We're bidding for a regional plant protection service that sprays orchards, rice and steep plots where a tractor can't go. They want an electric multirotor spraying drone that carries 30 litres and puts out 5 litres a minute. It should fly planned routes, hold its height over the crop and show the pilot what's ahead. The dose should stay within about 15 % across the strip from 2 to 3 m up. One battery has to empty a full tank and still bring it home. If a motor quits with a full tank, it must come down under control. Their crews take off from farm tracks 3.5 m wide, and some of the ground slopes by 15 degrees. Allow for a 3 g landing with a full tank.

It travels on their trailers, where the bay is 1.5 m wide and 800 mm high. Two people lift it in, so keep it under 45 kg with the battery in and the tank empty. It lives in sun, rain, fertiliser and pesticide, and gets hosed down every evening. They stock ordinary flat fan tips with a 15 mm flange and 8 mm flats, so it has to take those. Batteries and refills should need no tools. Crews must be able to change a motor, the pump or a nozzle with hand tools and no soldering, because the tender scores repair in the field.

Plan on 300 a year. It's a mid-priced machine: price counts, but so does the cost of keeping it flying. We're a metalworking shop. We have no carbon lay-up, and there's no money for large injection tools.

The designer's answer:

## What the aircraft has to lift

I budget 33 kg with the battery and an empty tank, so 63 kg at take-off. A first sum of the pieces comes nearer 37 kg, still to be weighed, so I size at 67 kg.

- Hover: 67 × 9.81 / 6 = 110 N a rotor. I allow 216 N peak, about twice that.
- Spraying: 30 l at 5 l/min takes 6 minutes.
- Landing: 3 g with a full tank.

## How many rotors

At equal disc area and 86 mm between blade tips:

| Rotors | Propeller | Span | Result |
|---|---|---|---|
| 4 | 1,120 mm | 2.83 m | Three left cannot hold it level |
| 6 | 914 mm | 2.91 m | Chosen |
| 8 | 792 mm | 3.09 m | Safe too, but a third more arms, motors and controllers |

If one of six stops, its opposite is throttled back. The other four give 4 × 216 = 864 N against 657 N of weight. They then run above their rated torque, so the aircraft must land at once. Neighbouring rotors turn opposite ways, so these four cannot hold both level and heading: the flight controller is set to give up heading and let the aircraft turn as it descends. It starts this landing by itself when a speed controller reports a stopped motor.

## Getting 2.9 m into a 1.5 m bay

Each arm has a joint 508 mm from the centre.

**Sideways folding loses.** The next joint is also 508 mm away and the motor sits 492 mm out, so a folded motor would run into its neighbour's joint.

**Downward folding wins.** The pivot lies 30 mm under the tube's axis. Thrust presses the joint faces together, so the latch carries only the arm's weight on the ground, or three times that in a 3 g landing. The arm swings 100° and stops about 40 mm above the floor. With the blades turned inward, the aircraft is about 1.3 m across.

At peak thrust the joint sees 216 N × 0.492 m = 106 N m. The faces bear at least 42 mm above the pivot, so the pivot takes at most 2.5 kN. That is 45 MPa in double shear on its 6 mm shoulder.

The pivot is also a brake. A conical spring presses two phenolic washers with 2.5 kN: 2 × 2,500 N × 0.3 × 5.84 mm gives about 8.8 N m. A dropped arm has about 12 J; 100° of friction takes up 15 J when dry. Wet washers must keep a friction of at least 0.24, which is still to be measured.

## Carrying the arms into the body

A 40 × 36 mm carbon tube, bought ground to size, sits in two clamped seats 92 mm apart. The bending at the outer seat is 216 × 0.773 = 167 N m, or about 105 MPa across the pin hole, without its notch effect. The tube's supplier must state its strength with such a hole.

Clamping alone would leave the seats to bend the thin plates. A hardened pin therefore runs through each cap, tube and saddle into both plates. If the pins took all the bending, 177 N m about the middle of the seats over 53 mm between plates would be 3.3 kN, or 1.7 kN a pin shared equally. The plates are 3 mm 6061, which a metal shop cuts and reams itself. Bought carbon sheet would be lighter.

## Tank, battery and legs

The tank rests on two bars between the legs. On the ground, the liquid's 300 N goes down the legs, and only the bending that it makes in them reaches the body. Its nose brings the filler out ahead of the canopy.

The tank's belt holds 21.5 l, its sump 11.9 l and its nose 2.3 l: nearly 36 l to the brim. A recess in the top would take almost 6 l of that and leave 30 l with hardly any air space, so the top is flat. It lies 58 mm under the battery tray, and the legs and the folded arms' spray heads keep their room. The HDPE is unpigmented, so the level shows, and a line on the nose, not in the model yet, is to mark 30 l.

A battery on the canopy would reach 751 + 115 = 866 mm, above the bay's limit. It hangs under the rear of the body instead and slides out at the tail. When the tank is empty this puts the balance point about 50 mm aft, worth some 5 N more on each rear rotor.

A leg takes 164 N on a 308 mm lever. In 25 × 2 mm tube that is 66 MPa standing and 197 MPa at 3 g. Welding softens 6061, so the frame is heat-treated afterwards and yields at 240 MPa.

## Drives and power

| Axis | Needs | Has |
|---|---|---|
| Rotor, hover | 3.9 N m | 4 N m rated: hardly any margin, so heating with a full tank is to be tested; if it overheats, a larger motor must go in |
| Rotor, peak | 7.6 N m, 80 A | 8 N m; controller 80 A, 120 A peak |
| Pump | 21 W hydraulic | 60 W electrical |
| Fold | By hand | Friction brake and latch |

Direct drive leaves no gearbox to service. The shaft runs in two 6901 bearings.

The battery holds 51.8 V × 28 Ah = 1,450 Wh. At 8.4 kW, 80 % of it lasts 8.3 minutes, or about 7.5 at 67 kg. A circuit board shares the current out through one keyed plug per arm. The leads run inside the tubes with 35 mm of slack, and the fold takes 27.

With only the battery's protection board to guard them, a short in the main leads could start a fire. The pack therefore has a 400 A main fuse, and its switch and plug isolate the leads. Full thrust draws 6 × 80 = 480 A for seconds. That is 1.2 times the fuse's rating, which it carries for minutes.

## Spraying without a boom

A boom would be one more thing to fold. Instead a rod under each motor carries an anti-drip valve and two tips, in the rotor's downwash. The delivery hose runs back from the nose along both sides of the body and branches through tees.

Each tip must pass 0.42 l/min. A size 01 tip would need about 3.4 bar for that, and the pump gives 5 l/min at 3.5 bar. Little would be left for hoses and valves: with 3 bar at the tips, only 4.7 l/min would come out. The tips are therefore size 015, which need 3 × (0.42 / 0.59)² = 1.5 bar. The hoses take about 0.3 bar, 0.1 of it on the way to the nose. Even if the valves take their whole opening pressure of 0.7 bar, that makes 2.5 bar. The drops are coarser than from size 01, and the fans narrower.

## Making 300 a year

| Pieces | Material | Process and what it asks |
|---|---|---|
| Plates | 6061-T6 | Laser cut; pin holes reamed |
| Seats, leg sockets, controller cases | 6061-T6 | Milled |
| Hinge halves, latches, hubs | 7075-T6 | Milled |
| Motor mounts | 6061-T6 | One extruded section, sawn and milled; 1,800 a year pay for a die |
| Skids, tank bars | 6061-T6 tube | Bent at 55 mm radius, welded, heat-treated, powder coated |
| Seat and hinge pins | Stainless 420 | Turned, hardened, ground |
| Drop rods; nipples | 6061-T6; stainless 303 | Sawn tube; turned |
| Twin adapters, nozzle caps | Acetal | Small injection moulds; draft |
| Nozzle stems | Acetal | Turned, lugs milled, spin-welded |
| Canopy | ASA | Thermoformed from 3 mm sheet; 3° draft |
| Tank | HDPE | Rotationally moulded, 3 mm wall |
| Tank necks | HDPE | Turned, spin-welded |
| Arm boots, arches, end caps | EPDM | Moulded |
| Battery tray | 5052-H32 | Laser cut and bent |

Rotational moulding is loose on size, so the tank's M5 screws pass through 12 × 9 mm slots.

Motors, controllers, propeller blades, carbon tubes, pump, battery, radar, camera, valves, tips and fittings are bought.

## Building and repairing it

The saddles, distribution board, skids and tray go on the bottom plate. Finished arms are then bolted down one by one, and the top plate closes over their pins. Electronics, canopy, tank, hoses, propellers and battery follow.

A motor comes away with its case after the propeller is off and four screws are out; its leads are plugged. The pump has four screws, push-in hoses and an in-line plug. Nozzle caps take a quarter turn.

## Check against the brief

| Target | Verdict |
|---|---|
| 30 litres | Met by calculation: the tank's sections add up to nearly 36 l, which leaves almost 6 l of air space |
| 5 l/min | Met by calculation: tips, hoses and valves take about 2.5 of the pump's 3.5 bar |
| Dose within 15 % | To be tested: estimated for size 01 tips at 8 % from 2 m and 13 % from 3 m, before downwash; to be redone for the narrower fans of size 015 |
| One battery a tank | Met by calculation: 7.5 minutes against 6 of spraying. The other 1.5 are for the way out and home; the buyer must say how far that is |
| Motor failure | To be tested: the lift is there, steering is unproven |
| 3.5 m track | Met: 2.91 m |
| 15° slope | Met by calculation: tips at about 20° when empty |
| 3 g landing | To be tested: 197 of 240 MPa in the legs if all four land at once. One side touching first, and the arm latches, must be calculated before that |
| Bay 1.5 m by 800 mm | Met: about 1.3 m folded; 772 mm at the highest screw, arms out |
| Under 45 kg | To be weighed: 33 kg budget, 37 kg by the sum |
| Standard tips | Met: the cap's 18.4 mm bore takes the 15 mm flange, and its slot, at least 8.2 mm wide, the 8 mm flats |
| Spray and washing | To be tested, and sun too: the acetal and PP parts need stabilised grades |
| No tools for battery and refill | Met: strap, plug and screw cap |
| Routes, height, view ahead | To be tested: two satellite receivers, a radar under the tank and a nose camera are fitted |
| Field repair | Met for motor, pump and nozzles; the motor's case needs fresh sealant |
| Price | Not costed, nor is the upkeep: both need quotes before we bid |

Weak spots, of which I accept the first and the rest stay open:

- Changing a whole arm means taking off the canopy and the top plate with its 32 screws.
- Only the line on the tank keeps crews from filling in almost 6 l too much, and it reads true on level ground alone. At about 73 kg each rotor would need 4.2 N m to hover, above its rating, so a switch that bars take-off with more than 30 l must be added.
- Folded blades need loose holders on the trailer, still to be designed.
- The propellers still need a spin test for flutter, above all warm and wet.

We won't release the aircraft until it has passed the landing on four rotors and the other tests named here.

design.py (build123d, millimetres) builds the pieces and their assembly, and ends with product, the parts list, where each made piece names the folder of its shop programs. Its other words: bodies: what moves as one, the first standing still; joins: how the copies of a body hold; joints: a tree, each at 0 in the pose drawn; stops: copies that meet at the end of a range; springs: their two ends; cables: drawn only; order: each copy with the way it comes from, and how far; show: about six seconds of the product at work; carries: the load of its use; yearly: how many are made in a year; spec: the ratings, loads, sizes and flows of such a product; drives: what moves each axis; tools: tool points with their payload; balances: it walks, flies, swims or balances. Part 1 of 4:

FILE: design.py
"""Six-rotor crop sprayer with a 30 litre tank. The nose points to -y; arm 1 points to +x, and the arms count anticlockwise."""
import functools
import math

from build123d import *


def sin(degrees): return math.sin(math.radians(degrees))
def cos(degrees): return math.cos(math.radians(degrees))
def tan(degrees): return math.tan(math.radians(degrees))


SIDES = (1, -1)
ON_FLOOR = (Align.CENTER, Align.CENTER, Align.MIN)
HANGING = (Align.CENTER, Align.CENTER, Align.MAX)
CLEAR = {3: 3.4, 4: 4.5, 5: 5.5, 6: 6.6}  # ISO 273 clearance holes
PITCH = {3: 0.5, 4: 0.7, 5: 0.8, 6: 1.0}
LEAD_IN = 0.5
SEAL_T, SQUEEZE = 2, 0.4  # flat seals, and how far they are drawn into their seats
SEAL_GAP = SEAL_T - SQUEEZE
SOFT_GRIP = 0.6  # a rubber bush is this much larger than its hole

# Layout. Heights on the body and the arms count from the plane of the arm tubes.
ARMS = range(6)
ARM_Z = 630
HINGE_R = 508
ROTOR_R = 1000
TUBE_D, TUBE_BORE, TUBE_PLAY = 40, 36, 0.05
BOOT_BORE = 39  # rubber collars and caps are stretched over the tube
TUBE_START, TUBE_END = 117, ROTOR_R + 64

# Centre frame
PLATE_T = 3
SEAT_H, SEAT_W, SEAT_T, SEAT_GAP = 25, 70, 14, 1  # each half stops short of the tube's middle, so that it clamps
SEAT_R = (135, 227)  # inner seat
SEAT_BOLT_Y, SEAT_BOLT_SINK, DECK_SCREW_Y = 26, (8, 4.5), 15  # each cap is bolted to its saddle, and the top plate to the caps
# One pin runs through each cap, tube and saddle. Its ends stand in the plates, and its shoulders are shut in between them.
PEG_D, PEG_PLAY, PEG_END, PEG_END_PLAY, PEG_FLOAT, PEG_EDGE = 8, 0.05, 6, 0.1, 0.2, 0.3
PEG_L = 2 * SEAT_H - PEG_FLOAT
DOG_D, DOG_PLAY = 4, 0.1  # screws whose tips clock the tubes in hinges and mounts
BELLY_Z = -SEAT_H - PLATE_T
DECK_Z = SEAT_H + PLATE_T
EAR_R = SEAT_R[1] + SEAT_T / 2
PLATE_GAP, TOP_PLATE_GAP, PLATE_CORNER = 5, 36, 4  # from the canopy's rim
HATCH, HATCH_Y = (140, 60), 68  # openings over the plugs
COLLAR_L, COLLAR_ROOT, COLLAR_WALL, COLLAR_GRIP = 84, (54, 48, 12), 2, 10
COLLAR_SCREW_Y, COLLAR_SCREW_Z, COLLAR_THREAD, COLLAR_CORNER = 31, 18, 6, 3
MAIN_LEAD_D, MAIN_LEAD_X, MAIN_LEAD_Y, LEAD_OPENING = 9, 11, -5, (54, 26)  # battery leads; their plug passes through the opening
LEAD_HOLES = [(-s * MAIN_LEAD_X, MAIN_LEAD_Y) for s in SIDES]
HARNESS_AT, HARNESS_WAY, HARNESS_THREAD, HARNESS_FLAT, HARNESS_PLAY = (160, 52), 60, (21, 1, 16), 9.7, 0.3  # SP21 panel socket in a hole with one flat
HARNESS_BACK, HARNESS_NUT, HARNESS_RING, HARNESS_BOOT = 12, (26, 4), 8, (36, 0, -36)
HARNESS = [((0, 0), 5), ((-4, -4), 3), ((-4, 4), 3), ((4, -4), 3), ((4, 4), 3)]  # place in the bundle and diameter: pump supply, pump signal, flow, level, radar
ARM_LEADS = [((-8, -8), 4.5), ((8, -8), 4.5), ((8, 1), 3)]  # place in the tube's bung, from where they pass beside the pins, and diameter: plus, minus, signal
BUNG_L = 8
AERIAL_R, AERIAL_Y, AERIAL, AERIAL_CLIP = 335, -28, (12, 130), (14, 2.5, 28)  # on arm 2; the clip's width, wall and mouth
COAX_AT, COAX_HOLE, COAX_D = (136, 150), 10, 3  # an SMA plug passes through the hole

# Canopy
CANOPY_CORNERS = [(74, 217), (148, 174), (212, 42)]  # one quarter of the rim
CANOPY_SHEET, CANOPY_WALL, CANOPY_DRAFT = 3, 1.9, 3  # the sheet thins as it is drawn
CANOPY_CORNER, CANOPY_SHOULDER = 20, 12
CROWN_Z, DOME_R, DOME_Y = 121, 325, -4
SCALLOP_AT, SCALLOP_R, SCALLOP_DEPTH, SCALLOP_LEAN = (180, 108), 60, 3, 8
SCALLOP_WAY = 26
PANEL_Z, PANEL_DRAFT, PANEL_FLOOR_R, PANEL_SINK = 100, 42, 345, 11
FRONT_PANEL = [(90, -58), (270, 76), (270, -270), (0, -270)]
REAR_PANEL = [(62, 50), (270, -50), (270, 270), (-10, 270)]
PANEL_SHIFT = (-4, 16)  # the floors lean, so that the steps fade toward nose and tail
NOTCH_GAP, NOTCH_CORNER = 2, 3
NOTCH_W, NOTCH_TOP = SEAT_W + 2 * NOTCH_GAP, DECK_Z + NOTCH_GAP
NOTCH_SEAL_L, NOTCH_SEAL_T, NOTCH_SEAL_SLOT = 36, 2.5, 9
RIM_SQUEEZE = 1  # of the sponge strips between the bottom plate and the canopy
NOSE_Y = CANOPY_CORNERS[0][1]
BLOCK, BLOCK_X = (16, 16, 14), 55
BLOCK_Y = NOSE_Y - CANOPY_WALL - 9
BLOCK_BACK = NOSE_Y - CANOPY_WALL - BLOCK_Y - PLATE_T * tan(CANOPY_DRAFT)
BLOCK_INSERT = (4, 6)
CAMERA_Z, BEZEL, BEZEL_FLOOR, BEZEL_EDGE, CAMERA = 13, (92, 38, 16), 3, 3, (80, 25, 11)
BEZEL_CHIN = (27, 21, 5, 10)  # half its width at the root and at the edge, its drop, its thickness
CAMERA_SCREW_X, CAMERA_LEAD_HOLE = 26, 10

# Skids, in heights from the floor
SKID_D, SKID_WALL, BEND_R = 25, 2, 55
LEG_TOP, LEG_LEAN, LEG_WAY = (148, 114, ARM_Z - SEAT_H), 27.5, 45
LEG_DEPTH, LEG_PIN = 36, 18  # along the leg, above the plate: its end and its cross screw
SKID_WAIST = 180
LEG_SOCKET, LEG_GLUE = (39, 16.5, 32), 0.1  # inward, outward, wide; the leg is bonded in it and cross-bolted
LEG_SCREW, LEG_SCREW_D, LEG_THREAD, LEG_BOLT_D = (-32, 8.5), 6, 12, 5
LEG_NOTCH = 30
BAR_D, BAR_X, BAR_Y = 20, 205, 128
BAR_VENT_D = 3  # under each end of the bar, which breathes into the leg while it is welded and heat-treated
# The tank's inserts stray by 1 % of their pitch, and the welded lugs by 1.5 across and 0.5 along: 3.3 and 1.4 at each screw, which floats by 3.5 and 2.
TANK_SCREW_X, TANK_SCREW_Y, TANK_SLOT = 180, 90, (12, 9)
TANK_LUG_W, TANK_LUG_T, TANK_LUG_TIP, TANK_LUG_CORNER, TANK_WASHER = 24, 4, 11, 5, (18, 5.5, 2)

# Arm hinge, from the joint face
SLEEVE_D, SLEEVE_L, FLANGE_D, FLANGE_T = 46, 70, 50, 6
TUBE_STOP, CABLE_BORE, CABLE_CHAMFER = 11, 34, 1
FACE_Z, FACE_RELIEF = 12, 0.3  # the joint faces bear only above this height, far from the pivot
HINGE_DOG = (28, 9)
RIB_W, RIB_BLEND, FACET_Z = 12, 8.5, -23.5
LUG_X, LUG_L, LUG_Z, LUG_SCREW_Z, LUG_ROOT = (32, 65.5), 9, -33, -28, 4.5
SLIT, SAW_D, SLIT_END = 1.5, 40, 34
FORK_SLIT_Z = 1 - CABLE_BORE / 2  # the fixed half is slit from end to end, so that the pivot screw draws its fork together
PIVOT_Z, KNUCKLE_R, KNUCKLE_L, KNUCKLE_W, KNUCKLE_TOP = -30, 7.5, 14, 28, -19.4
KNUCKLE_RELIEF, KNUCKLE_FLAT, SLOT_CORNER = 8, 0.5, 3
# The pivot is a brake: 2.5 kN on two washers at a friction of 0.3 give 8.8 N m. That takes up the 12 J of a falling arm, and holds a folded one against 18 N at its motor.
# The tongue enters the fork with play, its washers hung on the ends of its bush. The clamp screws draw the play out, and the nut is then set by the pull at the motor.
FRICTION_WASHER, FORK_PLAY, FORK_LEAD_IN = (14.5, 8.3, 1.5), 0.2, 0.8
FORK_W = RIB_W + 2 * FRICTION_WASHER[2] + FORK_PLAY
PIVOT_HEAD, PIVOT_SINK, PIVOT_SHOULDER, PIVOT_THREAD = (10, 4.5), (10.5, 2), 25, (5, 9.5)  # ISO 7379 shoulder screw 6 x 25
PIVOT_SPRING = (11, 5.3, 1.2, 1.4)  # DIN 6796 for M5: outside, bore, thickness, height as set; it is 1.55 high when free
FOLD, STOP_L = 100, 12  # the folded stop, and how far below the pivot it reaches
PIN_D, PIN_PLAY, PIN_HEAD, BUSH_D, BUSH_L, BUSH_GRIP = 6, 0.04, (10, 3), 8, 14, 0.04
CLIP_GROOVE, CLIP_T, CLIP_D = 5, 0.7, 11
LATCH_X, LATCH_Z, CATCH_X, HOOK_PLAY = -9, 32, 8, 0.08  # the pins add 0.1 of play
PIN_SPOTS = [(LATCH_X, LATCH_Z), (CATCH_X, LATCH_Z)]  # one size of pin serves as latch pivot and catch
CHEEK_R, CHEEK_GAP, PAD_Z, PAD_L = 6, 10, 25, 34
LATCH_W, LATCH_TAIL, LATCH_HUB = 9.6, 21, 5.5
LATCH_TOE, THROAT_CORNER, HOOK_RAKE = (8, PAD_Z - LATCH_Z + 0.4), 2.2, 3  # the rake makes the arm's weight draw the hook shut
LATCH_OPEN = math.degrees(math.asin((LATCH_Z - PAD_Z) / LATCH_TAIL))
SPRING_X, SPRING_D, SPRING_WIRE, SPRING_SEAT, SPRING_POCKET = -22, 6, 0.6, 2.5, 6.6
SPRING_L, SPRING_FREE = LATCH_Z - PAD_Z + 2 * SPRING_SEAT, 17

# Motor pod, from the motor's axis
MOUNT_X, MOUNT_SLEEVE_X = (-90, 50), -46
MOUNT_W, MOUNT_DECK, MOUNT_BLEND = 64, (19, 23.5), 3
KEEL_W, KEEL_Z, KEEL_GAP = 22, -32, (27, 40)
MOUNT_SCREW_X, MOUNT_SCREW_Z = (-39, 45), -27
MOUNT_DOG = (-32, 6)
CASE_SCREWS = [(x, s * 27) for x in (-52, 30) for s in SIDES]
CASE_TOP, CASE_HUMP, CASE_WALL, CASE_ROOF, CASE_CORNER = 52, (26, 60), 2, 4, 8
CASE_POST, CASE_BLEND, CASE_THREAD = 9, 4.5, 9
CONTROLLER, CONTROLLER_EAR, CONTROLLER_SCREWS = (126, 42, 15), (8, 2), [(-72, 25.5), (10, -25.5)]
LEAD_X, LEAD_SLOT = -26, (28, 16)  # the arm's XT90 plug passes through it
LEAD_RECESS, BUSH_LIP, BUSH_SQUEEZE = 2, 1.5, 0.8  # all round the slot: the recess in the deck, the bush's lip in it, and its shank's grip
LEADS_IN_BUSH = [(1, -3.6), (1, 3.6), (-4.5, 0)]  # plus, minus, signal
PHASE_X, PHASE_SLOT, PHASE_PITCH, PHASE_D = -36, (20, 8), 5, 4
DRAIN_D, DECK_DRAINS = 3, [(x, s * 25) for x in (-84, 44) for s in SIDES]  # in the case's corners; the outer two lie lowest when the arm is folded
MOTOR_D, MOTOR_H, MOTOR_FOOT_PCD, MOTOR_PILOT = 112, 48, 40, 12
STATOR_D, STATOR_Z, STATOR_H, STATOR_TEETH, MAGNETS, AIR_GAP = 98, 16, 18, 36, 42, 0.5
TOOTH_ROOT, TOOTH_W, SHOE_T, MAGNET_T = 33, 3, 2, 2.5
YOKE_R = STATOR_D / 2 + AIR_GAP + MAGNET_T
MOTOR_THREAD, BELL_THREAD, PILOT_DEPTH = 7, 9, 4
POST_D, BEARING, BEARING_Z = 32, (12, 24, 6), (8, 32)  # 6901
END_CAP_L, END_CAP_WALL = 17, 3
END_DRAIN_Z = 16  # rain that falls into a folded arm runs out here

# Propeller, from the top of the motor
HUB_Z = CASE_TOP + MOTOR_H
HUB_T, HUB_D, HUB_W, HUB_PCD, HUB_POST, HUB_BLEND = 12, 50, 24, 38, 9, 6
STRAP_T, STRAP_WAIST = 5, 16
# The blades come in pairs that match within 20 g mm. Each propeller is then balanced on a mandrel to 14 g mm (G6.3), by set screws of 10 to 35 g mm in the hub.
TRIM_D, TRIM_L, TRIM_SPOTS = 6, 10, [(HUB_PCD / 2 * cos(a), HUB_PCD / 2 * sin(a)) for a in range(45, 360, 90)]
BLADE_PIVOT, ROOT_D, ROOT_T, WASHER_T, BLADE_BOLT = 42, 36, 16, 1, 6
BOLT_HOLE, BLADE_HOLE, BLADE_PLAY = BLADE_BOLT + 0.1, 12, 0.1  # the blade turns on a sleeve round its bolt
BLADE_BUSH_D = 16  # ISO 2795 bush, moulded into the eye
WAVE, WAVE_FREE, WAVE_GAP = (22, 12.5, 0.3), 1.6, 1  # the wave spring that sets the blade's friction: its sizes, its height when free and as fitted
BLADE_SLEEVE_L = WAVE_GAP + 2 * WASHER_T + ROOT_T
STRAP_Z = HUB_T + BLADE_SLEEVE_L
BLADE_Z = STRAP_Z - WASHER_T - ROOT_T / 2
BLADE_EDGE = 0.9
SPINE_ROWS = [(2, 26, 15, 0), (16, 27, 13.5, 0.2), (30, 24, 10.5, 0.9), (46, 16, 8, 1.8), (64, 5, 3, 2.6)]  # the root runs out into the blade in a point: from the pivot, wide, thick, rise
BLADE_ROWS = [  # from the pivot, leading edge, trailing edge, pitch angle, thickness; 36 x 11 inch
    (1, 10.5, -10.5, 0, 6), (20, 27, -31, 3, 6.5), (36, 36, -46, 6, 7), (65, 40, -54, 11, 7.5), (110, 38, -53, 11, 7.5),
    (180, 33, -46, 9.5, 6.5), (260, 27, -37, 8, 5.2), (340, 21, -28, 6.5, 4), (395, 16, -21, 6, 2.8), (415, 10, -16, 6, 2)]
BLADE_FOLD = (-108, 108)  # each way to a post
PROP_ANGLE = (92, 88, 89, 88, 90, 88)

# Drop rod and nozzles
FLANGE, SOCKET_D, SOCKET_END, ROD_SCREWS = (56, 4), 26, -70, [(s * 20, y) for y in (-6, 6) for s in SIDES]
ROD_D, ROD_BORE, ROD_TOP, ROD_END = 16, 12, -42, -155
ROD_SEAT = ROD_D + 0.06
ROD_SLOT, ROD_SLOT_Z, ROD_PIN_Z = (28, 9), -88, -147
VALVE_Z, VALVE_D = -175, 18
NIPPLE_TIP, NIPPLE_TOP, NIPPLE_COLLAR, NIPPLE_BORE, NIPPLE_PLAY, NIPPLE_GROOVE = -121, -137, 2, 4, 0.1, (10.4, 3.4)
BARB_D, BARB_ROOT, BARB_NOSE, BARB_GROOVES = 6.8, 6, (5.2, 3), ((4, 8), (9.5, 16))  # for the 8 x 6 hose; the grooves count from the tip
INLET_THREAD, INLET_RELIEF, INLET_SEAL = (13.16, 1.337, 7.5), (11, 2), (11.4, 5)  # G1/4, the valve's inlet
VALVE_TOP = ROD_END - NIPPLE_COLLAR
NIPPLE_END = VALVE_TOP - INLET_THREAD[2]
VALVE_TURN = (90, 0, 0, -90, 0, 0)  # each head is screwed tight first, then turned to this angle in its rod and locked by two set screws
ADAPTER_Z, ADAPTER_D, ADAPTER_H, ADAPTER_WALL, ADAPTER_THREAD = -195, 28, 32, 3, (22, 1.5, 10)
BRANCH_Z, BRANCH_ANGLE, BRANCH_L, BRANCH_D, BRANCH_BORE = -17, 40, 42, 12, 5
BRANCH_SEAT, BRANCH_SPIGOT, HEAD_D, HEAD_L = 10, 9, 18, 10
FAN_TURN = 90  # the stems' lugs, and with them the fans, lie in the plane of the two branches: across the line of flight
# The soft seal is the cap's spring: 70 N seated and 110 N over the detent. That takes 1 N m to open, and bends the lugs with 5 MPa, or 8 while it sprays.
NOZZLE_SEAL, NOZZLE_SQUEEZE = (18, 10, 4), 0.7
BAYONET_R, BAYONET_W, BAYONET_Z, BAYONET_BLEND, BAYONET_PLAY = 13, 7, (-7.5, -3.5), 1.6, 0.1  # the stem's two lugs, from its face
BAYONET_DETENT, DETENT_FLANK, DETENT_L, BAYONET_RAMP = 0.3, 1.2, 2, 14
CAP_D, CAP_CUP, CAP_WINGS, CAP_FACE, CAP_MOUTH = 32, 25, 38, 2.5, -12
CAP_CORE, CAP_RIB = 1.5, 2.2
TIP_FLANGE, TIP_D, TIP_FLATS = (15, 2), 11.8, 8  # ISO 8169 tip
ADAPTER_SEAL = (27, ADAPTER_THREAD[0])
TIP_Z = NOZZLE_SEAL[2] - NOZZLE_SQUEEZE
CAP_FLOOR = TIP_Z + TIP_FLANGE[1]
CAP_TOP = CAP_FLOOR + CAP_FACE + 3
HOSE_D, SUCTION_D, HOSE_Z = 8, 12, -38
TEE_R, TEE_ARM, TEE_EAR, TEE_ARMS = 230, 21, 14, (0, 3, 4, 5)
UNION_AT, UNION_L, UNION_TILT = (-67, 0, -55), 42, 13

# Tank, in heights from the floor. Its facets are given by the centres of their edge radii: height, half width, front, back, corner cuts.
TANK_WALL, TANK_EDGE, POCKET_EDGE, TANK_BLEND = 3, 10, 6, 4
TANK_BELT = [(300, 212, -210, 216, 66, 40), (330, 211, -209, 215, 66, 40), (412, 175, -192, 208, 48, 8)]
TANK_SUMP = [(176, 92, -124, 130, 30, 30), (300, 182, -206, 211, 40, 20)]
NOSE_SLOPE, NOSE_FOOT, NOSE_CHIN, NOSE_TOP = 43, (-128, 194), 405, 445
NOSE_FRONT = NOSE_FOOT[0] - (NOSE_CHIN - NOSE_FOOT[1]) / tan(NOSE_SLOPE)
TANK_NOSE = [(NOSE_FOOT[1], 52, NOSE_FOOT[0], -110, 0, 0), (NOSE_CHIN, 52, NOSE_FRONT, -170, 0, 0), (NOSE_TOP, 52, NOSE_FRONT + 2, -200, 0, 0)]
LEDGE_Z, SUMP_Z, FILLER_Z = TANK_BELT[0][0] - TANK_EDGE, TANK_SUMP[0][0] - TANK_EDGE, NOSE_TOP + TANK_EDGE
BAR_Z = LEDGE_Z - BAR_D / 2  # the tank's ledges lie on the bars from end to end
FILLER_Y, FILLER_HOLE, FILLER_BORE, FILLER_THREAD, FILLER_H = -298, 88, 82, (95, 4), 32
FILLER_FLANGE, FILLER_NECK = (100, 4), 14
LID_D, LID_H, LID_TOP, LID_EDGE = 105, 32, 6, 8
LID_BORE, LID_RELIEF, LID_THREAD = 96, 6, 12  # the thread lies between these depths under the cap's floor, and lets go in two turns
GASKET, STRAINER_SEAT, STRAINER_RIM = (95.8, 80), (85, 1.5), 1
LID_Z = FILLER_H + SEAL_GAP
LID_VENT_AT, LID_VENT = (28, -8), (14, 3)
VENT_SEAT = (16, 3.5)  # for the duckbill valve under the vent
OUTLET_AT, OUTLET_HOLE, OUTLET_BORE, OUTLET_THREAD, OUTLET_H, OUTLET_FLANGE = (0, 0), 32, 26, (40, 2), 24, (50, 4)
OUTLET_NECK, OUTLET_PORT, OUTLET_SEAL = 9, (-26, 0, OUTLET_H + 14), (39, OUTLET_BORE)
INSERT_D, INSERT_L, INSERT_THREAD, INSERT_FLANGE = 10, 14, 12, (14, 2)
LEDGE_INSERT_D = 16  # its face spans the lug's slot
POCKET_X, POCKET_W, POCKET_DEPTH, POCKET_DRAFT, TANK_LIFT = 160, 40, 70, 2, 30  # room for the lugs in the sump's sides; the tank is lifted over them as it goes in
PUMP_UP, PUMP_SCREWS = 80, [(s * 32, y) for y in (-22, 22) for s in SIDES]  # up the nose's slope
PUMP_D, PUMP_AXIS, PUMP_Y, PUMP_PORT_Y, PUMP_FOOT = 52, 33, (-80, 43), -58, 3
PUMP_PORTS = [(s * 38, PUMP_PORT_Y, PUMP_AXIS) for s in SIDES]
RADAR_AT, RADAR, RADAR_SCREW_X = (0, 90), (70, 50, 18), 43
LEVEL_AT, LEVEL_HOLE, LEVEL_D, LEVEL_LIP = (55, 10), 18, 12, 2
METER_AT, METER_WAY, METER_L = (-70, -86, 112), 90, 44
PUMP_PLUG_AT, PUMP_PLUG = (132, 10, 172), (16, 50)

# Battery, distribution board and modules
BATTERY, BATTERY_Y, BATTERY_TOP = (200, 270, 115), 225, BELLY_Z - 5  # 1450 Wh in 6.2 litres: 3.9 of cells, and their padding, board, fuse and case
TRAY_T, TRAY_BEND, TRAY_HALF, TRAY_FOOT = 2, 2, 102, 23
TRAY_Z = BATTERY_TOP - BATTERY[2]
TRAY_RISE = BELLY_Z - TRAY_Z
TRAY_LEGS, TRAY_SCREW_X, TRAY_SCREW_Y, TRAY_CORNER = ((-162, -136), (-75, -30)), 116, (-149, -65, -45), 3  # a landing at 3 g bends the rear feet with 80 MPa
TRAY_SLOT, TRAY_SLOT_X, CLINCH_HOLE = (210, 14), (-BLOCK_X, -BLOCK_X / 2, 0, BLOCK_X / 2, BLOCK_X), 5.4
TRAY_LIP, TRAY_WINDOW = (180, 25), ((-50, 56), (124, 64))  # the stop at its front; the middle and size of the window in each side
TRAY_FRONT, TRAY_KNEE, TRAY_MOUTH = TRAY_LEGS[0][0], 20, BATTERY[1] / 2 - 15  # each side begins, starts to fall, and ends
TRAY_HEEL, TRAY_BROW = 3 - BATTERY[1] / 2, 25  # where it leaves the floor, and how deep it is at its front
FLARE_Z, FLARE_L, FLARE_ANGLE = (12, 32), 14, 25
BELT_Y, BELT_Z, BELT_W, BELT_T, BELT_SLOT = 55, 48, 25, 1.5, (28, 4)
BATTERY_PLUG_X, BATTERY_PLUG_Z, BATTERY_PLUG_L, BATTERY_SOCKET = -45, 97, 26, (42, 16, 18)  # on the pack's rear face
CLAMP_AT, CLAMP, CLAMP_PITCH = (-119, 135), (29, 14, 12), 16  # each of its two halves; it takes the pull on the battery leads
BOARD_FLAT, BOARD_T, BOARD_LIFT, BOARD_CORNER = 72, 2, 6, 6
BOARD_SCREWS = [(64 * cos(a), 64 * sin(a)) for a in (30, 150, 210, 330)]
BOARD_Z = -SEAT_H + BOARD_LIFT
BOARD_LEAD_HOLE = 7
XT90, XT30 = (27, 20.8, 10.4), (13, 10, 5.2)  # long, wide, high
XT90_BACK, XT90_PITCH, XT90_HOLE, XT30_PITCH, XT30_HOLE = 24.6, 10.9, 3.8, 5, 1.8  # their pins
SOCKET_PIN_R, PLUG_L = 56, 14
SOCKET_R = SOCKET_PIN_R + XT90_BACK
PLUG_GRIP = 0.04  # a plug is this much larger than its socket
OUTLETS = [(11, -44), (-11, -44)]  # pump, power module
PAD, PAD_T, PAD_CORNER = (36, 30), 3, 3
STUB_X, STUB_OUT, STUB = -18, 10, (9, 48)  # the radio's two upright aerials
MODULES = {  # place on the top plate, size
    "Flight controller": ((0, 0), (73, 48, 18)), "Radio": ((88, 0), (60, 76, 22)), "CAN hub": ((-90, 0), (48, 62, 14)),
    "Power module": ((-162, 0), (54, 40, 15)), "Satellite receiver": ((0, 140), (60, 60, 18)), "Heading receiver": ((0, -140), (60, 60, 18))}


# ---------------------------------------------------------------- helpers

def aim(at, way, across=None):
    """A place whose z axis points the given way."""
    return Plane(at, across, way).location if across else Plane(at, z_dir=way).location


def quarters(points):
    """A closed outline from one quarter of it."""
    half = [*points, *[(x, -y) for x, y in points[::-1]]]
    return [*half, *[(-x, y) for x, y in half[::-1]]]


def hollow_corners(builder):
    """The corners of a sketch's outline that point into it."""
    face = builder.faces()[0]
    inside = lambda v: sum(face.is_inside(Vector(v) + Vector(cos(a), sin(a)) * 0.2) for a in range(5, 360, 30))
    return [v for v in face.outer_wire().vertices() if inside(v) > 6]


def creases(builder):
    """The edges of a part at which two faces meet at an angle."""
    faces = {}
    for face in builder.faces():
        for edge in face.edges():
            faces.setdefault(edge, []).append(face)
    return [edge for edge, (one, *other) in faces.items() if other and one.normal_at(edge @ 0.5).get_angle(other[0].normal_at(edge @ 0.5)) > 3]


def turned(*profile):
    """A solid about z from its (radius, height) corners."""
    with BuildPart() as part:
        with BuildSketch(Plane.XZ):
            Polygon(*profile, align=None)
        revolve(axis=Axis.Z)
    return part.part


def blind_hole(d, depth, pitch):
    """A tapped hole from z = 0 down, with the tap drill's hole and point beyond its thread."""
    core, bottom = (d - pitch) / 2, depth + 3 * pitch
    return turned((0, 0), (d / 2, 0), (d / 2, -depth), (core, -depth), (core, -bottom), (0, -bottom - core * tan(20)))


@functools.cache
def ring(outside, bore, height):
    with BuildPart() as part:
        with BuildSketch():
            Circle(outside / 2)
            Circle(bore / 2, mode=Mode.SUBTRACT)
        extrude(amount=height)
    return part.part


def lead_in(d, size=LEAD_IN):
    """The chamfer at the mouth of a bore that runs down from z = 0."""
    return turned((0, 0), (d / 2 + size, 0), (d / 2, -size), (0, -size))


def arm_place(k): return Pos(0, 0, ARM_Z) * Rot(0, 0, 60 * k)
def hinge_place(k): return arm_place(k) * Pos(HINGE_R, 0, 0)
def pod_place(k): return arm_place(k) * Pos(ROTOR_R, 0, 0)
def motor_place(k): return pod_place(k) * Pos(0, 0, CASE_TOP)
def hub_place(k): return pod_place(k) * Pos(0, 0, HUB_Z) * Rot(0, 0, PROP_ANGLE[k])
def blade_place(k, end): return hub_place(k) * Rot(0, 0, end) * Pos(BLADE_PIVOT, 0, BLADE_Z)
def valve_place(k): return pod_place(k) * Rot(0, 0, VALVE_TURN[k])
def tee_place(k): return arm_place(k) * Pos(TEE_R, 0, HOSE_Z)
def branch_place(side): return Pos(0, 0, BRANCH_Z) * Rot(180 + side * BRANCH_ANGLE, 0, 0)
def stem_place(k, side): return valve_place(k) * Pos(0, 0, ADAPTER_Z) * branch_place(side) * Rot(0, 0, FAN_TURN)
def tip_place(k, side): return stem_place(k, side) * Pos(0, 0, BRANCH_L)


BODY = arm_place(0)
ENDS = (0, 180)
LEGS = [Rot(0, 0, a) * Pos(LEG_TOP[0], s * LEG_TOP[1], LEG_TOP[2]) * Rot(0, 0, s * LEG_WAY) for a in ENDS for s in SIDES]
ALONG_LEG = Rot(0, -LEG_LEAN, 0)
SEAT_HOLES = [Rot(0, 0, 60 * k) * Pos(r, s * SEAT_BOLT_Y) for k in ARMS for r in SEAT_R for s in SIDES]
DECK_HOLES = [Rot(0, 0, 60 * k) * Pos(r, s * DECK_SCREW_Y) for k in ARMS for r in SEAT_R for s in SIDES]
PEG_HOLES = [Rot(0, 0, 60 * k) * Pos(r, 0) for k in ARMS for r in SEAT_R]
LEG_HOLES = [Pos(0, 0, -LEG_TOP[2]) * leg * Pos(LEG_SCREW[0], s * LEG_SCREW[1]) for leg in LEGS for s in SIDES]
SOCKET_THREADS = [Pos(LEG_SCREW[0], s * LEG_SCREW[1], z) * Rot(turn, 0, 0) for s in SIDES for z, turn in ((2 * SEAT_H, 0), (0, 180))]
TRAY_HOLES = [(s * TRAY_SCREW_X, y) for s in SIDES for y in TRAY_SCREW_Y]
COLLAR_SCREWS = [(s * COLLAR_SCREW_Y, up * COLLAR_SCREW_Z) for up in SIDES for s in SIDES]
BLOCKS = [Rot(0, 0, a) * Pos(s * BLOCK_X, BLOCK_Y) for a in ENDS for s in SIDES]
TEE_HOLES = [Rot(0, 0, 60 * k) * Pos(TEE_R - TEE_EAR, 0) for k in TEE_ARMS]
FRONT_TEE = BODY * Pos(0, -NOSE_Y, HOSE_Z) * Rot(0, 0, 90) * Rot(0, 90, 0)
CAMERA_PLACE = Pos(0, -NOSE_Y + (CAMERA_Z - BELLY_Z) * tan(CANOPY_DRAFT), CAMERA_Z) * Rot(90 - CANOPY_DRAFT, 0, 0)
PUMP_PLACE = Pos(0, *NOSE_FOOT) * Rot(180 - NOSE_SLOPE, 0, 0) * Pos(0, PUMP_UP, TANK_EDGE)  # z out of the tank, y up the slope
UNDER = Rot(180, 0, 0)
BAR_INSERTS = [Rot(0, 0, a) * Pos(TANK_SCREW_X, s * TANK_SCREW_Y, LEDGE_Z) * UNDER for a in ENDS for s in SIDES]
PUMP_INSERTS = [PUMP_PLACE * Pos(x, y) for x, y in PUMP_SCREWS]
RADAR_PLACE = Pos(*RADAR_AT, SUMP_Z) * UNDER
RADAR_INSERTS = [RADAR_PLACE * Pos(s * RADAR_SCREW_X, 0) for s in SIDES]
TANK_INSERTS = PUMP_INSERTS + RADAR_INSERTS
FILLER_PLACE = Pos(0, FILLER_Y, FILLER_Z)
OUTLET_PLACE = Pos(*OUTLET_AT, SUMP_Z) * UNDER
LEVEL_PLACE = Pos(*LEVEL_AT, SUMP_Z) * UNDER
METER_PLACE = Pos(*METER_AT) * Rot(0, 0, METER_WAY)
PUMP_PLUG_PLACE = aim(PUMP_PLUG_AT, (0, 1, 0), (1, 0, 0))
HARNESS_PLACE = BODY * Pos(*HARNESS_AT, -SEAT_H) * Rot(0, 0, HARNESS_WAY)
AERIAL_PLACE = arm_place(1) * Pos(AERIAL_R, 0)
TRAY_PLACE = BODY * Pos(0, BATTERY_Y, TRAY_Z)
BATTERY_PLUG = TRAY_PLACE * aim((BATTERY_PLUG_X, BATTERY[1] / 2, BATTERY_PLUG_Z), (0, 1, 0), (1, 0, 0))
BOARD_TOP = BODY * Pos(0, 0, BOARD_Z + BOARD_T)
ARM_SOCKETS = [BOARD_TOP * Rot(0, 0, 60 * k) * Pos(SOCKET_R, 0) for k in ARMS]
OUTLET_SOCKETS = [BOARD_TOP * Pos(x, y) for x, y in OUTLETS]
MODULE_PLACE = {name: BODY * Pos(*at, DECK_Z + PAD_T) for name, (at, size) in MODULES.items()}
MOTOR_FEET = [Rot(0, 0, a) * Pos(MOTOR_FOOT_PCD / 2, 0) for a in range(45, 360, 90)]


# ---------------------------------------------------------------- centre frame

def rim_outline(inset, dent=0):
    """The canopy's rim, drawn in by inset, with its four scallops deepened by dent."""
    with BuildSketch() as rim:
        Polygon(*quarters(CANOPY_CORNERS)[::-1], align=None)
        offset(amount=-inset, kind=Kind.INTERSECTION) if inset else None
        out = SCALLOP_R - SCALLOP_DEPTH - dent
        x, y = SCALLOP_AT[0] + out * cos(SCALLOP_WAY), SCALLOP_AT[1] + out * sin(SCALLOP_WAY)
        with GridLocations(2 * x, 2 * y, 2, 2):
            Circle(SCALLOP_R + inset, mode=Mode.SUBTRACT)
    return rim.sketch


def plate_outline(gap):
    with BuildSketch() as plate:
        add(rim_outline(gap))
        for k in range(3):
            Rectangle(2 * EAR_R, SEAT_W, rotation=60 * k)
        fillet(hollow_corners(plate), PLATE_CORNER)
    return plate.sketch


def belly_outline():
    with BuildSketch() as plate:
        add(plate_outline(PLATE_GAP))
        for a in SIDES:  # the legs slide in from the sides
            with Locations(*[(a * (LEG_TOP[0] + 1.5 * LEG_NOTCH), s * (LEG_TOP[1] + 1)) for s in SIDES]):
                SlotCenterToCenter(3 * LEG_NOTCH, LEG_NOTCH, mode=Mode.SUBTRACT)
    return plate.sketch


def socket_section(play=0):
    """The tank socket's barrel, with the flat that keeps it from turning."""
    with BuildSketch() as section:
        Circle((HARNESS_THREAD[0] + play) / 2)
        with Locations((HARNESS_FLAT + play / 2, 0)):
            Rectangle(HARNESS_THREAD[0], HARNESS_THREAD[0], align=(Align.MIN, Align.CENTER), mode=Mode.SUBTRACT)
    return section.sketch


def make_bottom_plate():
    with BuildPart() as plate:
        with BuildSketch():
            add(belly_outline())
            for places, d in (([*SEAT_HOLES, *[(x, y + BATTERY_Y) for x, y in TRAY_HOLES], CLAMP_AT], CLEAR[4]), (LEG_HOLES, CLEAR[LEG_SCREW_D]), (PEG_HOLES, PEG_END),
                              (BLOCKS + TEE_HOLES + BOARD_SCREWS, CLEAR[3]), ([COAX_AT], COAX_HOLE)):
                with Locations(*places):
                    Circle(d / 2, mode=Mode.SUBTRACT)
            with Locations((0, MAIN_LEAD_Y)):
                SlotOverall(*LEAD_OPENING, mode=Mode.SUBTRACT)
            with Locations(Pos(HARNESS_AT) * Rot(0, 0, HARNESS_WAY)):
                add(socket_section(HARNESS_PLAY), mode=Mode.SUBTRACT)
        extrude(amount=PLATE_T)
    return plate.part


def make_top_plate():
    with BuildPart() as plate:
        with BuildSketch():
            add(plate_outline(TOP_PLATE_GAP))
            with GridLocations(0, 2 * HATCH_Y, 1, 2):
                RectangleRounded(*HATCH, 15, mode=Mode.SUBTRACT)
            for places, d in ((DECK_HOLES, CLEAR[4]), (LEG_HOLES, CLEAR[LEG_SCREW_D]), (PEG_HOLES, PEG_END)):
                with Locations(*places):
                    Circle(d / 2, mode=Mode.SUBTRACT)
        extrude(amount=PLATE_T)
    return plate.part


def rim_seal(angle):
    """The sponge strip between two arms that lies the given way from the middle. It sticks to the bottom plate's edge, and the canopy squeezes it."""
    inset = CANOPY_WALL - RIM_SQUEEZE
    with BuildSketch() as strips:
        add(rim_outline(inset))
        fillet(strips.vertices(), CANOPY_CORNER - inset)
        add(belly_outline(), mode=Mode.SUBTRACT)
        with Locations((LEG_TOP[0] + 0.5, LEG_TOP[1] + 0.5)):  # it fills the leg's notch, and presses on the leg
            Circle(SKID_D / 2, mode=Mode.SUBTRACT)
            with Locations((5, 0)):
                Rectangle(LEG_NOTCH, LEG_NOTCH + 2, align=(Align.MAX, Align.CENTER), mode=Mode.SUBTRACT)
    with BuildPart() as seal:
        extrude(strips.faces().sort_by(Axis((0, 0, 0), (cos(angle), sin(angle), 0)))[-1], PLATE_T, (0, 0, 1))
    return seal.part


def make_flank_seal(): return rim_seal(30)
def make_end_seal(): return rim_seal(90)


def notch_seal_blank():
    with BuildPart() as blank:
        with BuildSketch(Plane.YZ) as arch:
            with Locations((0, -SEAT_H)):
                Rectangle(SEAT_W + 2 * NOTCH_SEAL_T, SEAT_H + DECK_Z + NOTCH_SEAL_T, align=(Align.CENTER, Align.MIN))
                fillet(arch.vertices().group_by(Axis.Y)[-1], NOTCH_CORNER + NOTCH_SEAL_T - NOTCH_GAP)
                Rectangle(SEAT_W, SEAT_H + DECK_Z, align=(Align.CENTER, Align.MIN), mode=Mode.SUBTRACT)
        extrude(amount=NOTCH_SEAL_L)
    return blank.part


def make_notch_seal():
    """A rubber arch over each arm's root, on which the canopy's notch bears. Its x runs inward from the seat's outer face."""
    with BuildPart() as seal:
        add(notch_seal_blank())
        with BuildSketch(Plane.XY.offset(DECK_Z)):  # round the screw heads
            with GridLocations(0, 2 * DECK_SCREW_Y, 1, 2):
                SlotCenterToCenter(SEAT_T, NOTCH_SEAL_SLOT)
        extrude(amount=NOTCH_SEAL_T, mode=Mode.SUBTRACT)
    return seal.part


def make_tube_bung():
    """Keeps water that gets in at the fold out of the body."""
    with BuildPart() as bung:
        with BuildSketch(Plane.YZ):
            Circle((TUBE_BORE + SOFT_GRIP) / 2)
            for at, d in ARM_LEADS:
                with Locations(at):
                    Circle(d / 2, mode=Mode.SUBTRACT)
        extrude(amount=BUNG_L)
    return bung.part


def seat_half(hole):
    with BuildPart() as seat:
        with BuildSketch(Plane.YZ):
            with Locations((0, SEAT_GAP)):
                Rectangle(SEAT_W, SEAT_H - SEAT_GAP, align=(Align.CENTER, Align.MIN))
            Circle(TUBE_D / 2, mode=Mode.SUBTRACT)
        extrude(amount=SEAT_T / 2, both=True)
        with GridLocations(0, 2 * SEAT_BOLT_Y, 1, 2):
            Cylinder(hole / 2, SEAT_H, align=ON_FLOOR, mode=Mode.SUBTRACT)
        Cylinder(PEG_D / 2, SEAT_H, align=ON_FLOOR, mode=Mode.SUBTRACT)  # reamed for the pin that carries the arm's bending from the tube into the plates
        with Locations(*[aim((SEAT_T / 2, s * COLLAR_SCREW_Y, COLLAR_SCREW_Z), (1, 0, 0)) for s in SIDES]):
            add(blind_hole(3, COLLAR_THREAD, PITCH[3]), mode=Mode.SUBTRACT)
    return seat.part


def make_arm_saddle(): return seat_half(4)  # tapped M4 from both faces


def make_arm_cap():
    with BuildPart() as cap:
        add(seat_half(CLEAR[4]))
        with Locations((0, 0, SEAT_H)):
            with GridLocations(0, 2 * SEAT_BOLT_Y, 1, 2):
                Cylinder(SEAT_BOLT_SINK[0] / 2, SEAT_BOLT_SINK[1], align=HANGING, mode=Mode.SUBTRACT)
            with GridLocations(0, 2 * DECK_SCREW_Y, 1, 2):  # tapped M4
                Cylinder(4 / 2, SEAT_H, align=HANGING, mode=Mode.SUBTRACT)
    return cap.part


def make_seat_pin():
    r, end, top = (PEG_D - PEG_PLAY) / 2, (PEG_END - PEG_END_PLAY) / 2, PEG_L + PLATE_T
    return turned((0, -PLATE_T), (end - LEAD_IN, -PLATE_T), (end, LEAD_IN - PLATE_T), (end, 0), (r - PEG_EDGE, 0), (r, PEG_EDGE),
                  (r, PEG_L - PEG_EDGE), (r - PEG_EDGE, PEG_L), (end, PEG_L), (end, top - LEAD_IN), (end - LEAD_IN, top), (0, top))


def collar_form(wall):
    wide, high, corner = COLLAR_ROOT
    end = TUBE_D + 2 * COLLAR_WALL
    with BuildPart() as form:
        for x, left in ((0, 1), (18, 0.52), (44, 0.17), (COLLAR_L - COLLAR_GRIP, 0.02)):
            w, h = (end + (size - end) * left - 2 * wall for size in (wide, high))
            with BuildSketch(Plane.YZ.offset(x)):
                RectangleRounded(w, h, end / 2 + (corner - end / 2) * left - wall - 0.1)
        loft()
    return form.part


def collar_outside():
    with BuildPart() as outside:
        add(collar_form(0))
        with BuildSketch(Plane.YZ.offset(COLLAR_L - COLLAR_GRIP)):
            Circle(TUBE_D / 2 + COLLAR_WALL - 0.2)
        extrude(amount=COLLAR_GRIP, taper=5)
        with BuildSketch(Plane.YZ):
            RectangleRounded(SEAT_W, 2 * SEAT_H, COLLAR_CORNER)
        extrude(amount=COLLAR_WALL)
    return outside.part


def collar_inside():
    with BuildPart() as inside:
        add(collar_form(COLLAR_WALL))
        Cylinder(BOOT_BORE / 2, COLLAR_L, rotation=(0, 90, 0), align=ON_FLOOR)
        with BuildSketch(Plane.YZ):
            with Locations(*COLLAR_SCREWS):
                Circle(CLEAR[3] / 2)
        extrude(amount=COLLAR_WALL)
    return inside.part


def make_arm_collar():
    """The rubber boot that flares from the tube to a flange, which four screws hold on the seat."""
    with BuildPart() as collar:
        add(collar_outside())
        add(collar_inside(), mode=Mode.SUBTRACT)
    return collar.part


def arm_tube(length):
    r = (TUBE_D - TUBE_PLAY) / 2
    return turned((TUBE_BORE / 2, 0), (r - LEAD_IN, 0), (r, LEAD_IN), (r, length - LEAD_IN), (r - LEAD_IN, length), (TUBE_BORE / 2, length))


def make_inner_tube():
    with BuildPart() as tube:
        with Locations(Plane.YZ.offset(TUBE_START)):
            add(arm_tube(HINGE_R - TUBE_STOP - TUBE_START))
        with Locations(*[(r, 0) for r in SEAT_R]):
            Cylinder(PEG_D / 2, 2 * TUBE_D, mode=Mode.SUBTRACT)
        with Locations((HINGE_R - HINGE_DOG[0], HINGE_DOG[1])):
            Cylinder((DOG_D + DOG_PLAY) / 2, TUBE_D, align=ON_FLOOR, mode=Mode.SUBTRACT)
    return tube.part


def make_outer_tube():
    with BuildPart() as tube:
        with Locations(Plane.YZ.offset(TUBE_STOP)):
            add(arm_tube(TUBE_END - HINGE_R - TUBE_STOP))
        with BuildSketch():
            with Locations((ROTOR_R - HINGE_R + LEAD_X, 0)):
                SlotOverall(*LEAD_SLOT)
        extrude(amount=TUBE_D, mode=Mode.SUBTRACT)
        with Locations(Pos(HINGE_DOG), Pos(ROTOR_R - HINGE_R + MOUNT_DOG[0], MOUNT_DOG[1]) * UNDER):
            Cylinder((DOG_D + DOG_PLAY) / 2, TUBE_D, align=ON_FLOOR, mode=Mode.SUBTRACT)
    return tube.part


# ---------------------------------------------------------------- canopy and camera

def canopy_form(inset, foot=BELLY_Z):
    """The solid that the canopy's outside bounds, or a face that lies inset below it."""
    with BuildPart() as form:
        for z in (foot, CROWN_Z):
            rise = z - BELLY_Z
            with BuildSketch(Plane.XY.offset(z)) as skirt:
                add(rim_outline(inset + rise * tan(CANOPY_DRAFT), rise * (tan(SCALLOP_LEAN) - tan(CANOPY_DRAFT))))
                fillet(skirt.vertices(), CANOPY_CORNER - inset)
        loft(ruled=True)
        with Locations((0, DOME_Y, CROWN_Z - DOME_R)):
            Sphere(DOME_R - inset, rotation=(0, 90, 0), mode=Mode.INTERSECT)
        fillet(form.faces().filter_by(GeomType.SPHERE).edges(), CANOPY_SHOULDER - inset)
        for corners, end in ((FRONT_PANEL, -1), (REAR_PANEL, 1)):  # sunk panels over the four slanting arms
            with BuildPart(mode=Mode.PRIVATE) as panel:
                for z in (DECK_Z, CROWN_Z + 10):
                    with BuildSketch(Plane.XY.offset(z)):
                        Polygon(*corners, align=None)
                        offset(amount=(z - PANEL_Z) * tan(PANEL_DRAFT) + inset / cos(PANEL_DRAFT), kind=Kind.INTERSECTION)
                loft(ruled=True)
                with Locations((PANEL_SHIFT[0], DOME_Y + end * PANEL_SHIFT[1], CROWN_Z - PANEL_SINK - PANEL_FLOOR_R)):
                    Sphere(PANEL_FLOOR_R - inset, rotation=(0, 90, 0), mode=Mode.SUBTRACT)
            add([panel.part, panel.part.mirror(Plane.YZ)], mode=Mode.SUBTRACT)
    return form.part


def make_canopy():
    with BuildPart() as canopy:
        add(canopy_form(0))
        add(canopy_form(CANOPY_WALL, BELLY_Z - 5), mode=Mode.SUBTRACT)
        for k in range(3):
            with BuildSketch(Plane.YZ.rotated((0, 0, 60 * k))):
                with Locations((0, NOTCH_TOP)):
                    RectangleRounded(NOTCH_W, 4 * DECK_Z, NOTCH_CORNER, align=(Align.CENTER, Align.MAX))
            extrude(amount=1.5 * EAR_R, both=True, mode=Mode.SUBTRACT)
        with Locations(CAMERA_PLACE):
            Cylinder(CAMERA_LEAD_HOLE / 2, 4 * CANOPY_WALL, mode=Mode.SUBTRACT)
            with GridLocations(2 * CAMERA_SCREW_X, 0, 2, 1):
                Cylinder(CLEAR[3] / 2, 4 * CANOPY_WALL, mode=Mode.SUBTRACT)
    return canopy.part


def make_canopy_block():
    """Cemented inside the skirt; its insert takes a screw from below."""
    wide, deep, high = BLOCK
    with BuildPart() as block:
        with BuildSketch(Plane.YZ):
            Polygon((BLOCK_BACK - deep, 0), (BLOCK_BACK, 0), (BLOCK_BACK - high * tan(CANOPY_DRAFT), high), (BLOCK_BACK - deep, high), align=None)
        extrude(amount=wide / 2, both=True)
        Cylinder(BLOCK_INSERT[0] / 2, high, align=ON_FLOOR, mode=Mode.SUBTRACT)
    return block.part

def make_camera_bezel():
    with BuildPart() as bezel:
        with BuildSketch():
            SlotOverall(*BEZEL[:2])
        extrude(amount=BEZEL[2])
        fillet(bezel.edges().group_by(Axis.Z)[-1], BEZEL_EDGE)
        root, edge, drop, thick = BEZEL_CHIN
        with BuildSketch() as chin:
            SlotOverall(*BEZEL[:2])
            with Locations((0, -BEZEL[1] / 2)):
                Polygon((-edge, -drop), (edge, -drop), (root, drop), (-root, drop), align=None)
            fillet([v for v in chin.vertices() if v.Y < 0 and edge < abs(v.X) < (BEZEL[0] - BEZEL[1]) / 2 - 0.5], BEZEL_EDGE + 0.2)
        extrude(amount=thick)
        with BuildSketch(Plane.XY.offset(BEZEL_FLOOR)):
            SlotOverall(CAMERA[0] + 0.4, CAMERA[1] + 0.4)
        extrude(amount=BEZEL[2], mode=Mode.SUBTRACT)
        Cylinder(CAMERA_LEAD_HOLE / 2, BEZEL_FLOOR, align=ON_FLOOR, mode=Mode.SUBTRACT)
        with GridLocations(2 * CAMERA_SCREW_X, 0, 2, 1):
            Cylinder(CLEAR[3] / 2, BEZEL_FLOOR, align=ON_FLOOR, mode=Mode.SUBTRACT)
    return bezel.part


def make_camera():
    with BuildPart() as camera:
        with BuildSketch():
            SlotOverall(*CAMERA[:2])
        extrude(amount=CAMERA[2])
        with GridLocations(2 * CAMERA_SCREW_X, 0, 2, 1):
            Cylinder(3 / 2, 6, align=ON_FLOOR, mode=Mode.SUBTRACT)
            with Locations((0, 0, CAMERA[2])):  # lamp reflectors
                Cone(4, 8, 3, align=HANGING, mode=Mode.SUBTRACT)
    return camera.part


def make_camera_lens():
    return turned((0, 0), (8, 0), (8, 3), (7, 4), (4, 5), (0, 5.5))


# ---------------------------------------------------------------- skids

def leg_point(z, side):
    """Where a right leg's axis passes the height z."""
    out = (LEG_TOP[2] - z) * tan(LEG_LEAN)
    return Vector(LEG_TOP[0] + out * cos(LEG_WAY), side * (LEG_TOP[1] + out * sin(LEG_WAY)), z)


LEG_END_Z = LEG_TOP[2] + LEG_DEPTH * cos(LEG_LEAN)
SKID_PATH = [leg_point(LEG_END_Z, -1), leg_point(SKID_D / 2, -1), Vector(SKID_WAIST, 0, SKID_D / 2), leg_point(SKID_D / 2, 1), leg_point(LEG_END_Z, 1)]
BAR_PATH = [leg_point(BAR_Z, -1), Vector(BAR_X, -BAR_Y, BAR_Z), Vector(BAR_X, BAR_Y, BAR_Z), leg_point(BAR_Z, 1)]
LEG_PINS = [leg * ALONG_LEG * aim((0, 0, LEG_PIN), (0, s, 0)) for leg, s in zip(LEGS, SIDES * 2)]
BAR_VENTS = [leg * ALONG_LEG * aim((0, 0, (BAR_Z - LEG_TOP[2]) / cos(LEG_LEAN) + SKID_D / 2 * tan(LEG_LEAN)), (-1, 0, 0)) for leg in LEGS[:2]]


def bent_tube(corners, d):
    with BuildPart() as tube:
        with BuildLine() as path:
            FilletPolyline(*corners, radius=BEND_R)
        with BuildSketch(Plane(corners[0], z_dir=corners[1] - corners[0])):
            Circle(d / 2)
            Circle(d / 2 - SKID_WALL, mode=Mode.SUBTRACT)
        sweep(path=path.line)
    return tube.part


def make_skid():
    with BuildPart() as skid:
        add(bent_tube(SKID_PATH, SKID_D))
        chamfer([end.outer_wire().edge() for end in skid.faces().filter_by(GeomType.PLANE)], LEAD_IN)
        with Locations(*LEG_PINS[:2]):
            Cylinder(CLEAR[LEG_BOLT_D] / 2, 2 * SKID_D, mode=Mode.SUBTRACT)
        with Locations(*BAR_VENTS):
            Cylinder(BAR_VENT_D / 2, SKID_D, align=ON_FLOOR, mode=Mode.SUBTRACT)
    return skid.part


def make_tank_bar():
    with BuildPart() as bar:
        add(bent_tube(BAR_PATH, BAR_D))
        for s in SIDES:  # coped to the legs
            with Locations(aim(leg_point(BAR_Z, s), leg_point(0, s) - leg_point(BAR_Z, s))):
                Cylinder(SKID_D / 2, 4 * BAR_D, mode=Mode.SUBTRACT)
    return bar.part


def make_tank_lug():
    """Welded to the bar's inner side, level with its top."""
    root = BAR_X - TANK_SCREW_X - math.sqrt(TANK_LUG_T * (BAR_D - TANK_LUG_T))
    with BuildPart() as lug:
        with BuildSketch() as outline:
            with Locations((root, 0)):
                Rectangle(root + TANK_LUG_TIP, TANK_LUG_W, align=(Align.MAX, Align.CENTER))
            fillet(outline.vertices().group_by(Axis.X)[0], TANK_LUG_CORNER)
            RectangleRounded(*TANK_SLOT, CLEAR[5] / 2, mode=Mode.SUBTRACT)
        extrude(amount=TANK_LUG_T)
    return lug.part


def make_leg_socket():
    """Stands between the plates and is screwed to both."""
    inward, outward, wide = LEG_SOCKET
    with BuildPart() as socket:
        with BuildSketch(Plane.XZ):
            Polygon((-inward, 0), (outward, 0), (outward - 2 * SEAT_H * tan(LEG_LEAN), 2 * SEAT_H), (-inward, 2 * SEAT_H), align=None)
        extrude(amount=wide / 2, both=True)
        with Locations(ALONG_LEG * Pos(0, 0, LEG_DEPTH)):
            Cylinder((SKID_D + LEG_GLUE) / 2, 2 * LEG_DEPTH, align=HANGING, mode=Mode.SUBTRACT)
        with Locations(ALONG_LEG * aim((0, 0, LEG_PIN), (0, 1, 0))):
            Cylinder(CLEAR[LEG_BOLT_D] / 2, 2 * wide, mode=Mode.SUBTRACT)
        with Locations(*SOCKET_THREADS):
            add(blind_hole(LEG_SCREW_D, LEG_THREAD, PITCH[LEG_SCREW_D]), mode=Mode.SUBTRACT)
    return socket.part


# ---------------------------------------------------------------- arm hinge

def sleeve_section(d, below, above=None):
    """The hinge seen along the arm: a round with a rib (width, depth) below, and one above."""
    with BuildSketch() as section:
        Circle(d / 2)
        Rectangle(below[0], -below[1], align=(Align.CENTER, Align.MAX))
        if above:
            Rectangle(*above, align=(Align.CENTER, Align.MIN))
        fillet(hollow_corners(section), RIB_BLEND)
    return section.sketch


def hinge_half(way, lug, cheek_x):
    """What both halves share. way: -1 for the half on the body, 1 for the one that folds; lug: width and depth at the pivot."""
    rib, cheeks = (RIB_W, LUG_Z), (KNUCKLE_W, LATCH_Z + CHEEK_R)
    with BuildPart() as half:
        for start, end, section in ((0, FLANGE_T, sleeve_section(FLANGE_D, lug, cheeks)),
                                    (FLANGE_T, KNUCKLE_L, sleeve_section(SLEEVE_D, lug, cheeks)),
                                    (KNUCKLE_L, PAD_L, sleeve_section(SLEEVE_D, rib, cheeks)),
                                    (PAD_L, SLEEVE_L, sleeve_section(SLEEVE_D, rib))):
            with BuildSketch(Plane.YZ.offset(way * start)):
                add(section)
            extrude(amount=way * (end - start))
        with BuildSketch(Plane.XZ) as side:  # seen from the side: cheeks above, clamp lugs below
            with Locations((0, FACET_Z)):
                Rectangle(2 * SLEEVE_L, PAD_Z - FACET_Z, align=(Align.CENTER, Align.MIN))
            with Locations(*[(way * x, LUG_Z) for x in LUG_X]):
                Rectangle(LUG_L, -LUG_Z, align=(Align.CENTER, Align.MIN))
            Rectangle(2 * KNUCKLE_L, 2 * KNUCKLE_R - PIVOT_Z, align=(Align.CENTER, Align.MAX))
            reach = abs(cheek_x) + CHEEK_R
            Rectangle(2 * reach, LATCH_Z + CHEEK_R, align=(Align.CENTER, Align.MIN))
            fillet(side.vertices().group_by(Axis.Y)[-1], CHEEK_R)
            fillet(hollow_corners(side), LUG_ROOT)
        extrude(amount=FLANGE_D, both=True, mode=Mode.INTERSECT)
        with BuildSketch(Plane.YZ):  # room for the latch
            with Locations((0, PAD_Z)):
                Rectangle(CHEEK_GAP, 4 * CHEEK_R, align=(Align.CENTER, Align.MIN))
        extrude(amount=way * PAD_L, mode=Mode.SUBTRACT)
        with Locations((cheek_x, 0, LATCH_Z)):
            Cylinder(PIN_D / 2, SLEEVE_D, rotation=(90, 0, 0), mode=Mode.SUBTRACT)
        with Locations((way * HINGE_DOG[0], HINGE_DOG[1])):  # tapped for the screw that clocks the tube
            Cylinder(DOG_D / 2, PAD_Z, align=ON_FLOOR, mode=Mode.SUBTRACT)
        with Locations(aim((0, 0, 0), (-way, 0, 0))):  # the leads bend over this edge
            add(lead_in(CABLE_BORE, CABLE_CHAMFER), mode=Mode.SUBTRACT)
        with Locations(aim((way * SLEEVE_L, 0, 0), (-way, 0, 0))):  # tube seat with its lead-in, and the cable way
            add(turned((0, 0), (TUBE_D / 2 + LEAD_IN, 0), (TUBE_D / 2, LEAD_IN), (TUBE_D / 2, SLEEVE_L - TUBE_STOP), (CABLE_BORE / 2, SLEEVE_L - TUBE_STOP),
                       (CABLE_BORE / 2, SLEEVE_L), (0, SLEEVE_L)), mode=Mode.SUBTRACT)
        with BuildSketch(Plane.XZ):
            with Locations((way * (SLIT_END + SLEEVE_L / 2), -TUBE_D / 2 + 1 - SAW_D / 2)):
                SlotCenterToCenter(SLEEVE_L, SAW_D)
        extrude(amount=SLIT / 2, both=True, mode=Mode.SUBTRACT)
        for x in LUG_X:
            with Locations(aim((way * x, 0, LUG_SCREW_Z), (0, 1, 0))):
                Cylinder(4 / 2, SLEEVE_D, mode=Mode.SUBTRACT)
                Cylinder(CLEAR[4] / 2, SLEEVE_D, align=ON_FLOOR, mode=Mode.SUBTRACT)
                with Locations((0, 0, RIB_W / 2)):
                    Cylinder(4, SLEEVE_D, align=ON_FLOOR, mode=Mode.SUBTRACT)
    return half.part


def knuckle(wide):
    """The eye round the pivot, with a small flat toward the joint face."""
    with BuildPart() as eye:
        with BuildSketch(Plane.XZ.shift_origin((0, 0, PIVOT_Z))):
            Circle(KNUCKLE_R)
            with Locations((0, -KNUCKLE_FLAT)):
                Rectangle(2 * KNUCKLE_R, 2 * KNUCKLE_R, mode=Mode.INTERSECT)
        extrude(amount=wide / 2, both=True)
    return eye.part


def make_fixed_hinge():
    nose = (-KNUCKLE_RELIEF, -STOP_L)
    touch = math.atan2(*nose[::-1]) + math.acos(KNUCKLE_R / math.hypot(*nose))
    tangent = (KNUCKLE_R * math.cos(touch), KNUCKLE_R * math.sin(touch))
    with BuildPart() as half:
        add(hinge_half(-1, (KNUCKLE_W, PIVOT_Z - STOP_L), LATCH_X))
        with BuildSketch(Plane.XZ.shift_origin((0, 0, PIVOT_Z))):  # the underside runs straight from the stop to the eye
            Polygon((nose[0], 0), nose, tangent, (0, 0), align=None)
        extrude(amount=KNUCKLE_W / 2, both=True)
        with BuildSketch(Plane.XZ.shift_origin((0, 0, PIVOT_Z))):
            Polygon(nose, (tangent[0], nose[1]), tangent, align=None)
        extrude(amount=KNUCKLE_W, both=True, mode=Mode.SUBTRACT)
        add(knuckle(KNUCKLE_W))
        with Locations((0, 0, PIVOT_Z)):
            Cylinder(PIN_D / 2, SLEEVE_D, rotation=(90, 0, 0), mode=Mode.SUBTRACT)
        with Locations(aim((0, KNUCKLE_W / 2, PIVOT_Z), (0, 1, 0))):
            Cylinder(PIVOT_SINK[0] / 2, 2 * PIVOT_SINK[1], mode=Mode.SUBTRACT)
        with Locations((0, 0, FORK_SLIT_Z)):
            Box(2 * SLEEVE_L, SLIT, SLEEVE_D, align=HANGING, mode=Mode.SUBTRACT)
        with BuildSketch(Plane.YZ):  # the fork; its floor is the folded stop
            with Locations((0, KNUCKLE_TOP)):
                RectangleRounded(FORK_W, 4 * KNUCKLE_R, SLOT_CORNER, align=(Align.CENTER, Align.MAX))
        extrude(amount=KNUCKLE_RELIEF, both=True, mode=Mode.SUBTRACT)
        with BuildSketch(Plane.XY.offset(PIVOT_Z)):  # the lead-in at its mouth
            with Locations((KNUCKLE_R, 0)):
                Trapezoid(FORK_W + 2 * FORK_LEAD_IN, FORK_LEAD_IN, 45, rotation=90, align=(Align.CENTER, Align.MIN))
        extrude(amount=KNUCKLE_R, both=True, mode=Mode.SUBTRACT)
        with Locations((SPRING_X, 0, PAD_Z - SPRING_SEAT)):
            Cylinder(SPRING_POCKET / 2, SPRING_L, align=ON_FLOOR, mode=Mode.SUBTRACT)
    return half.part
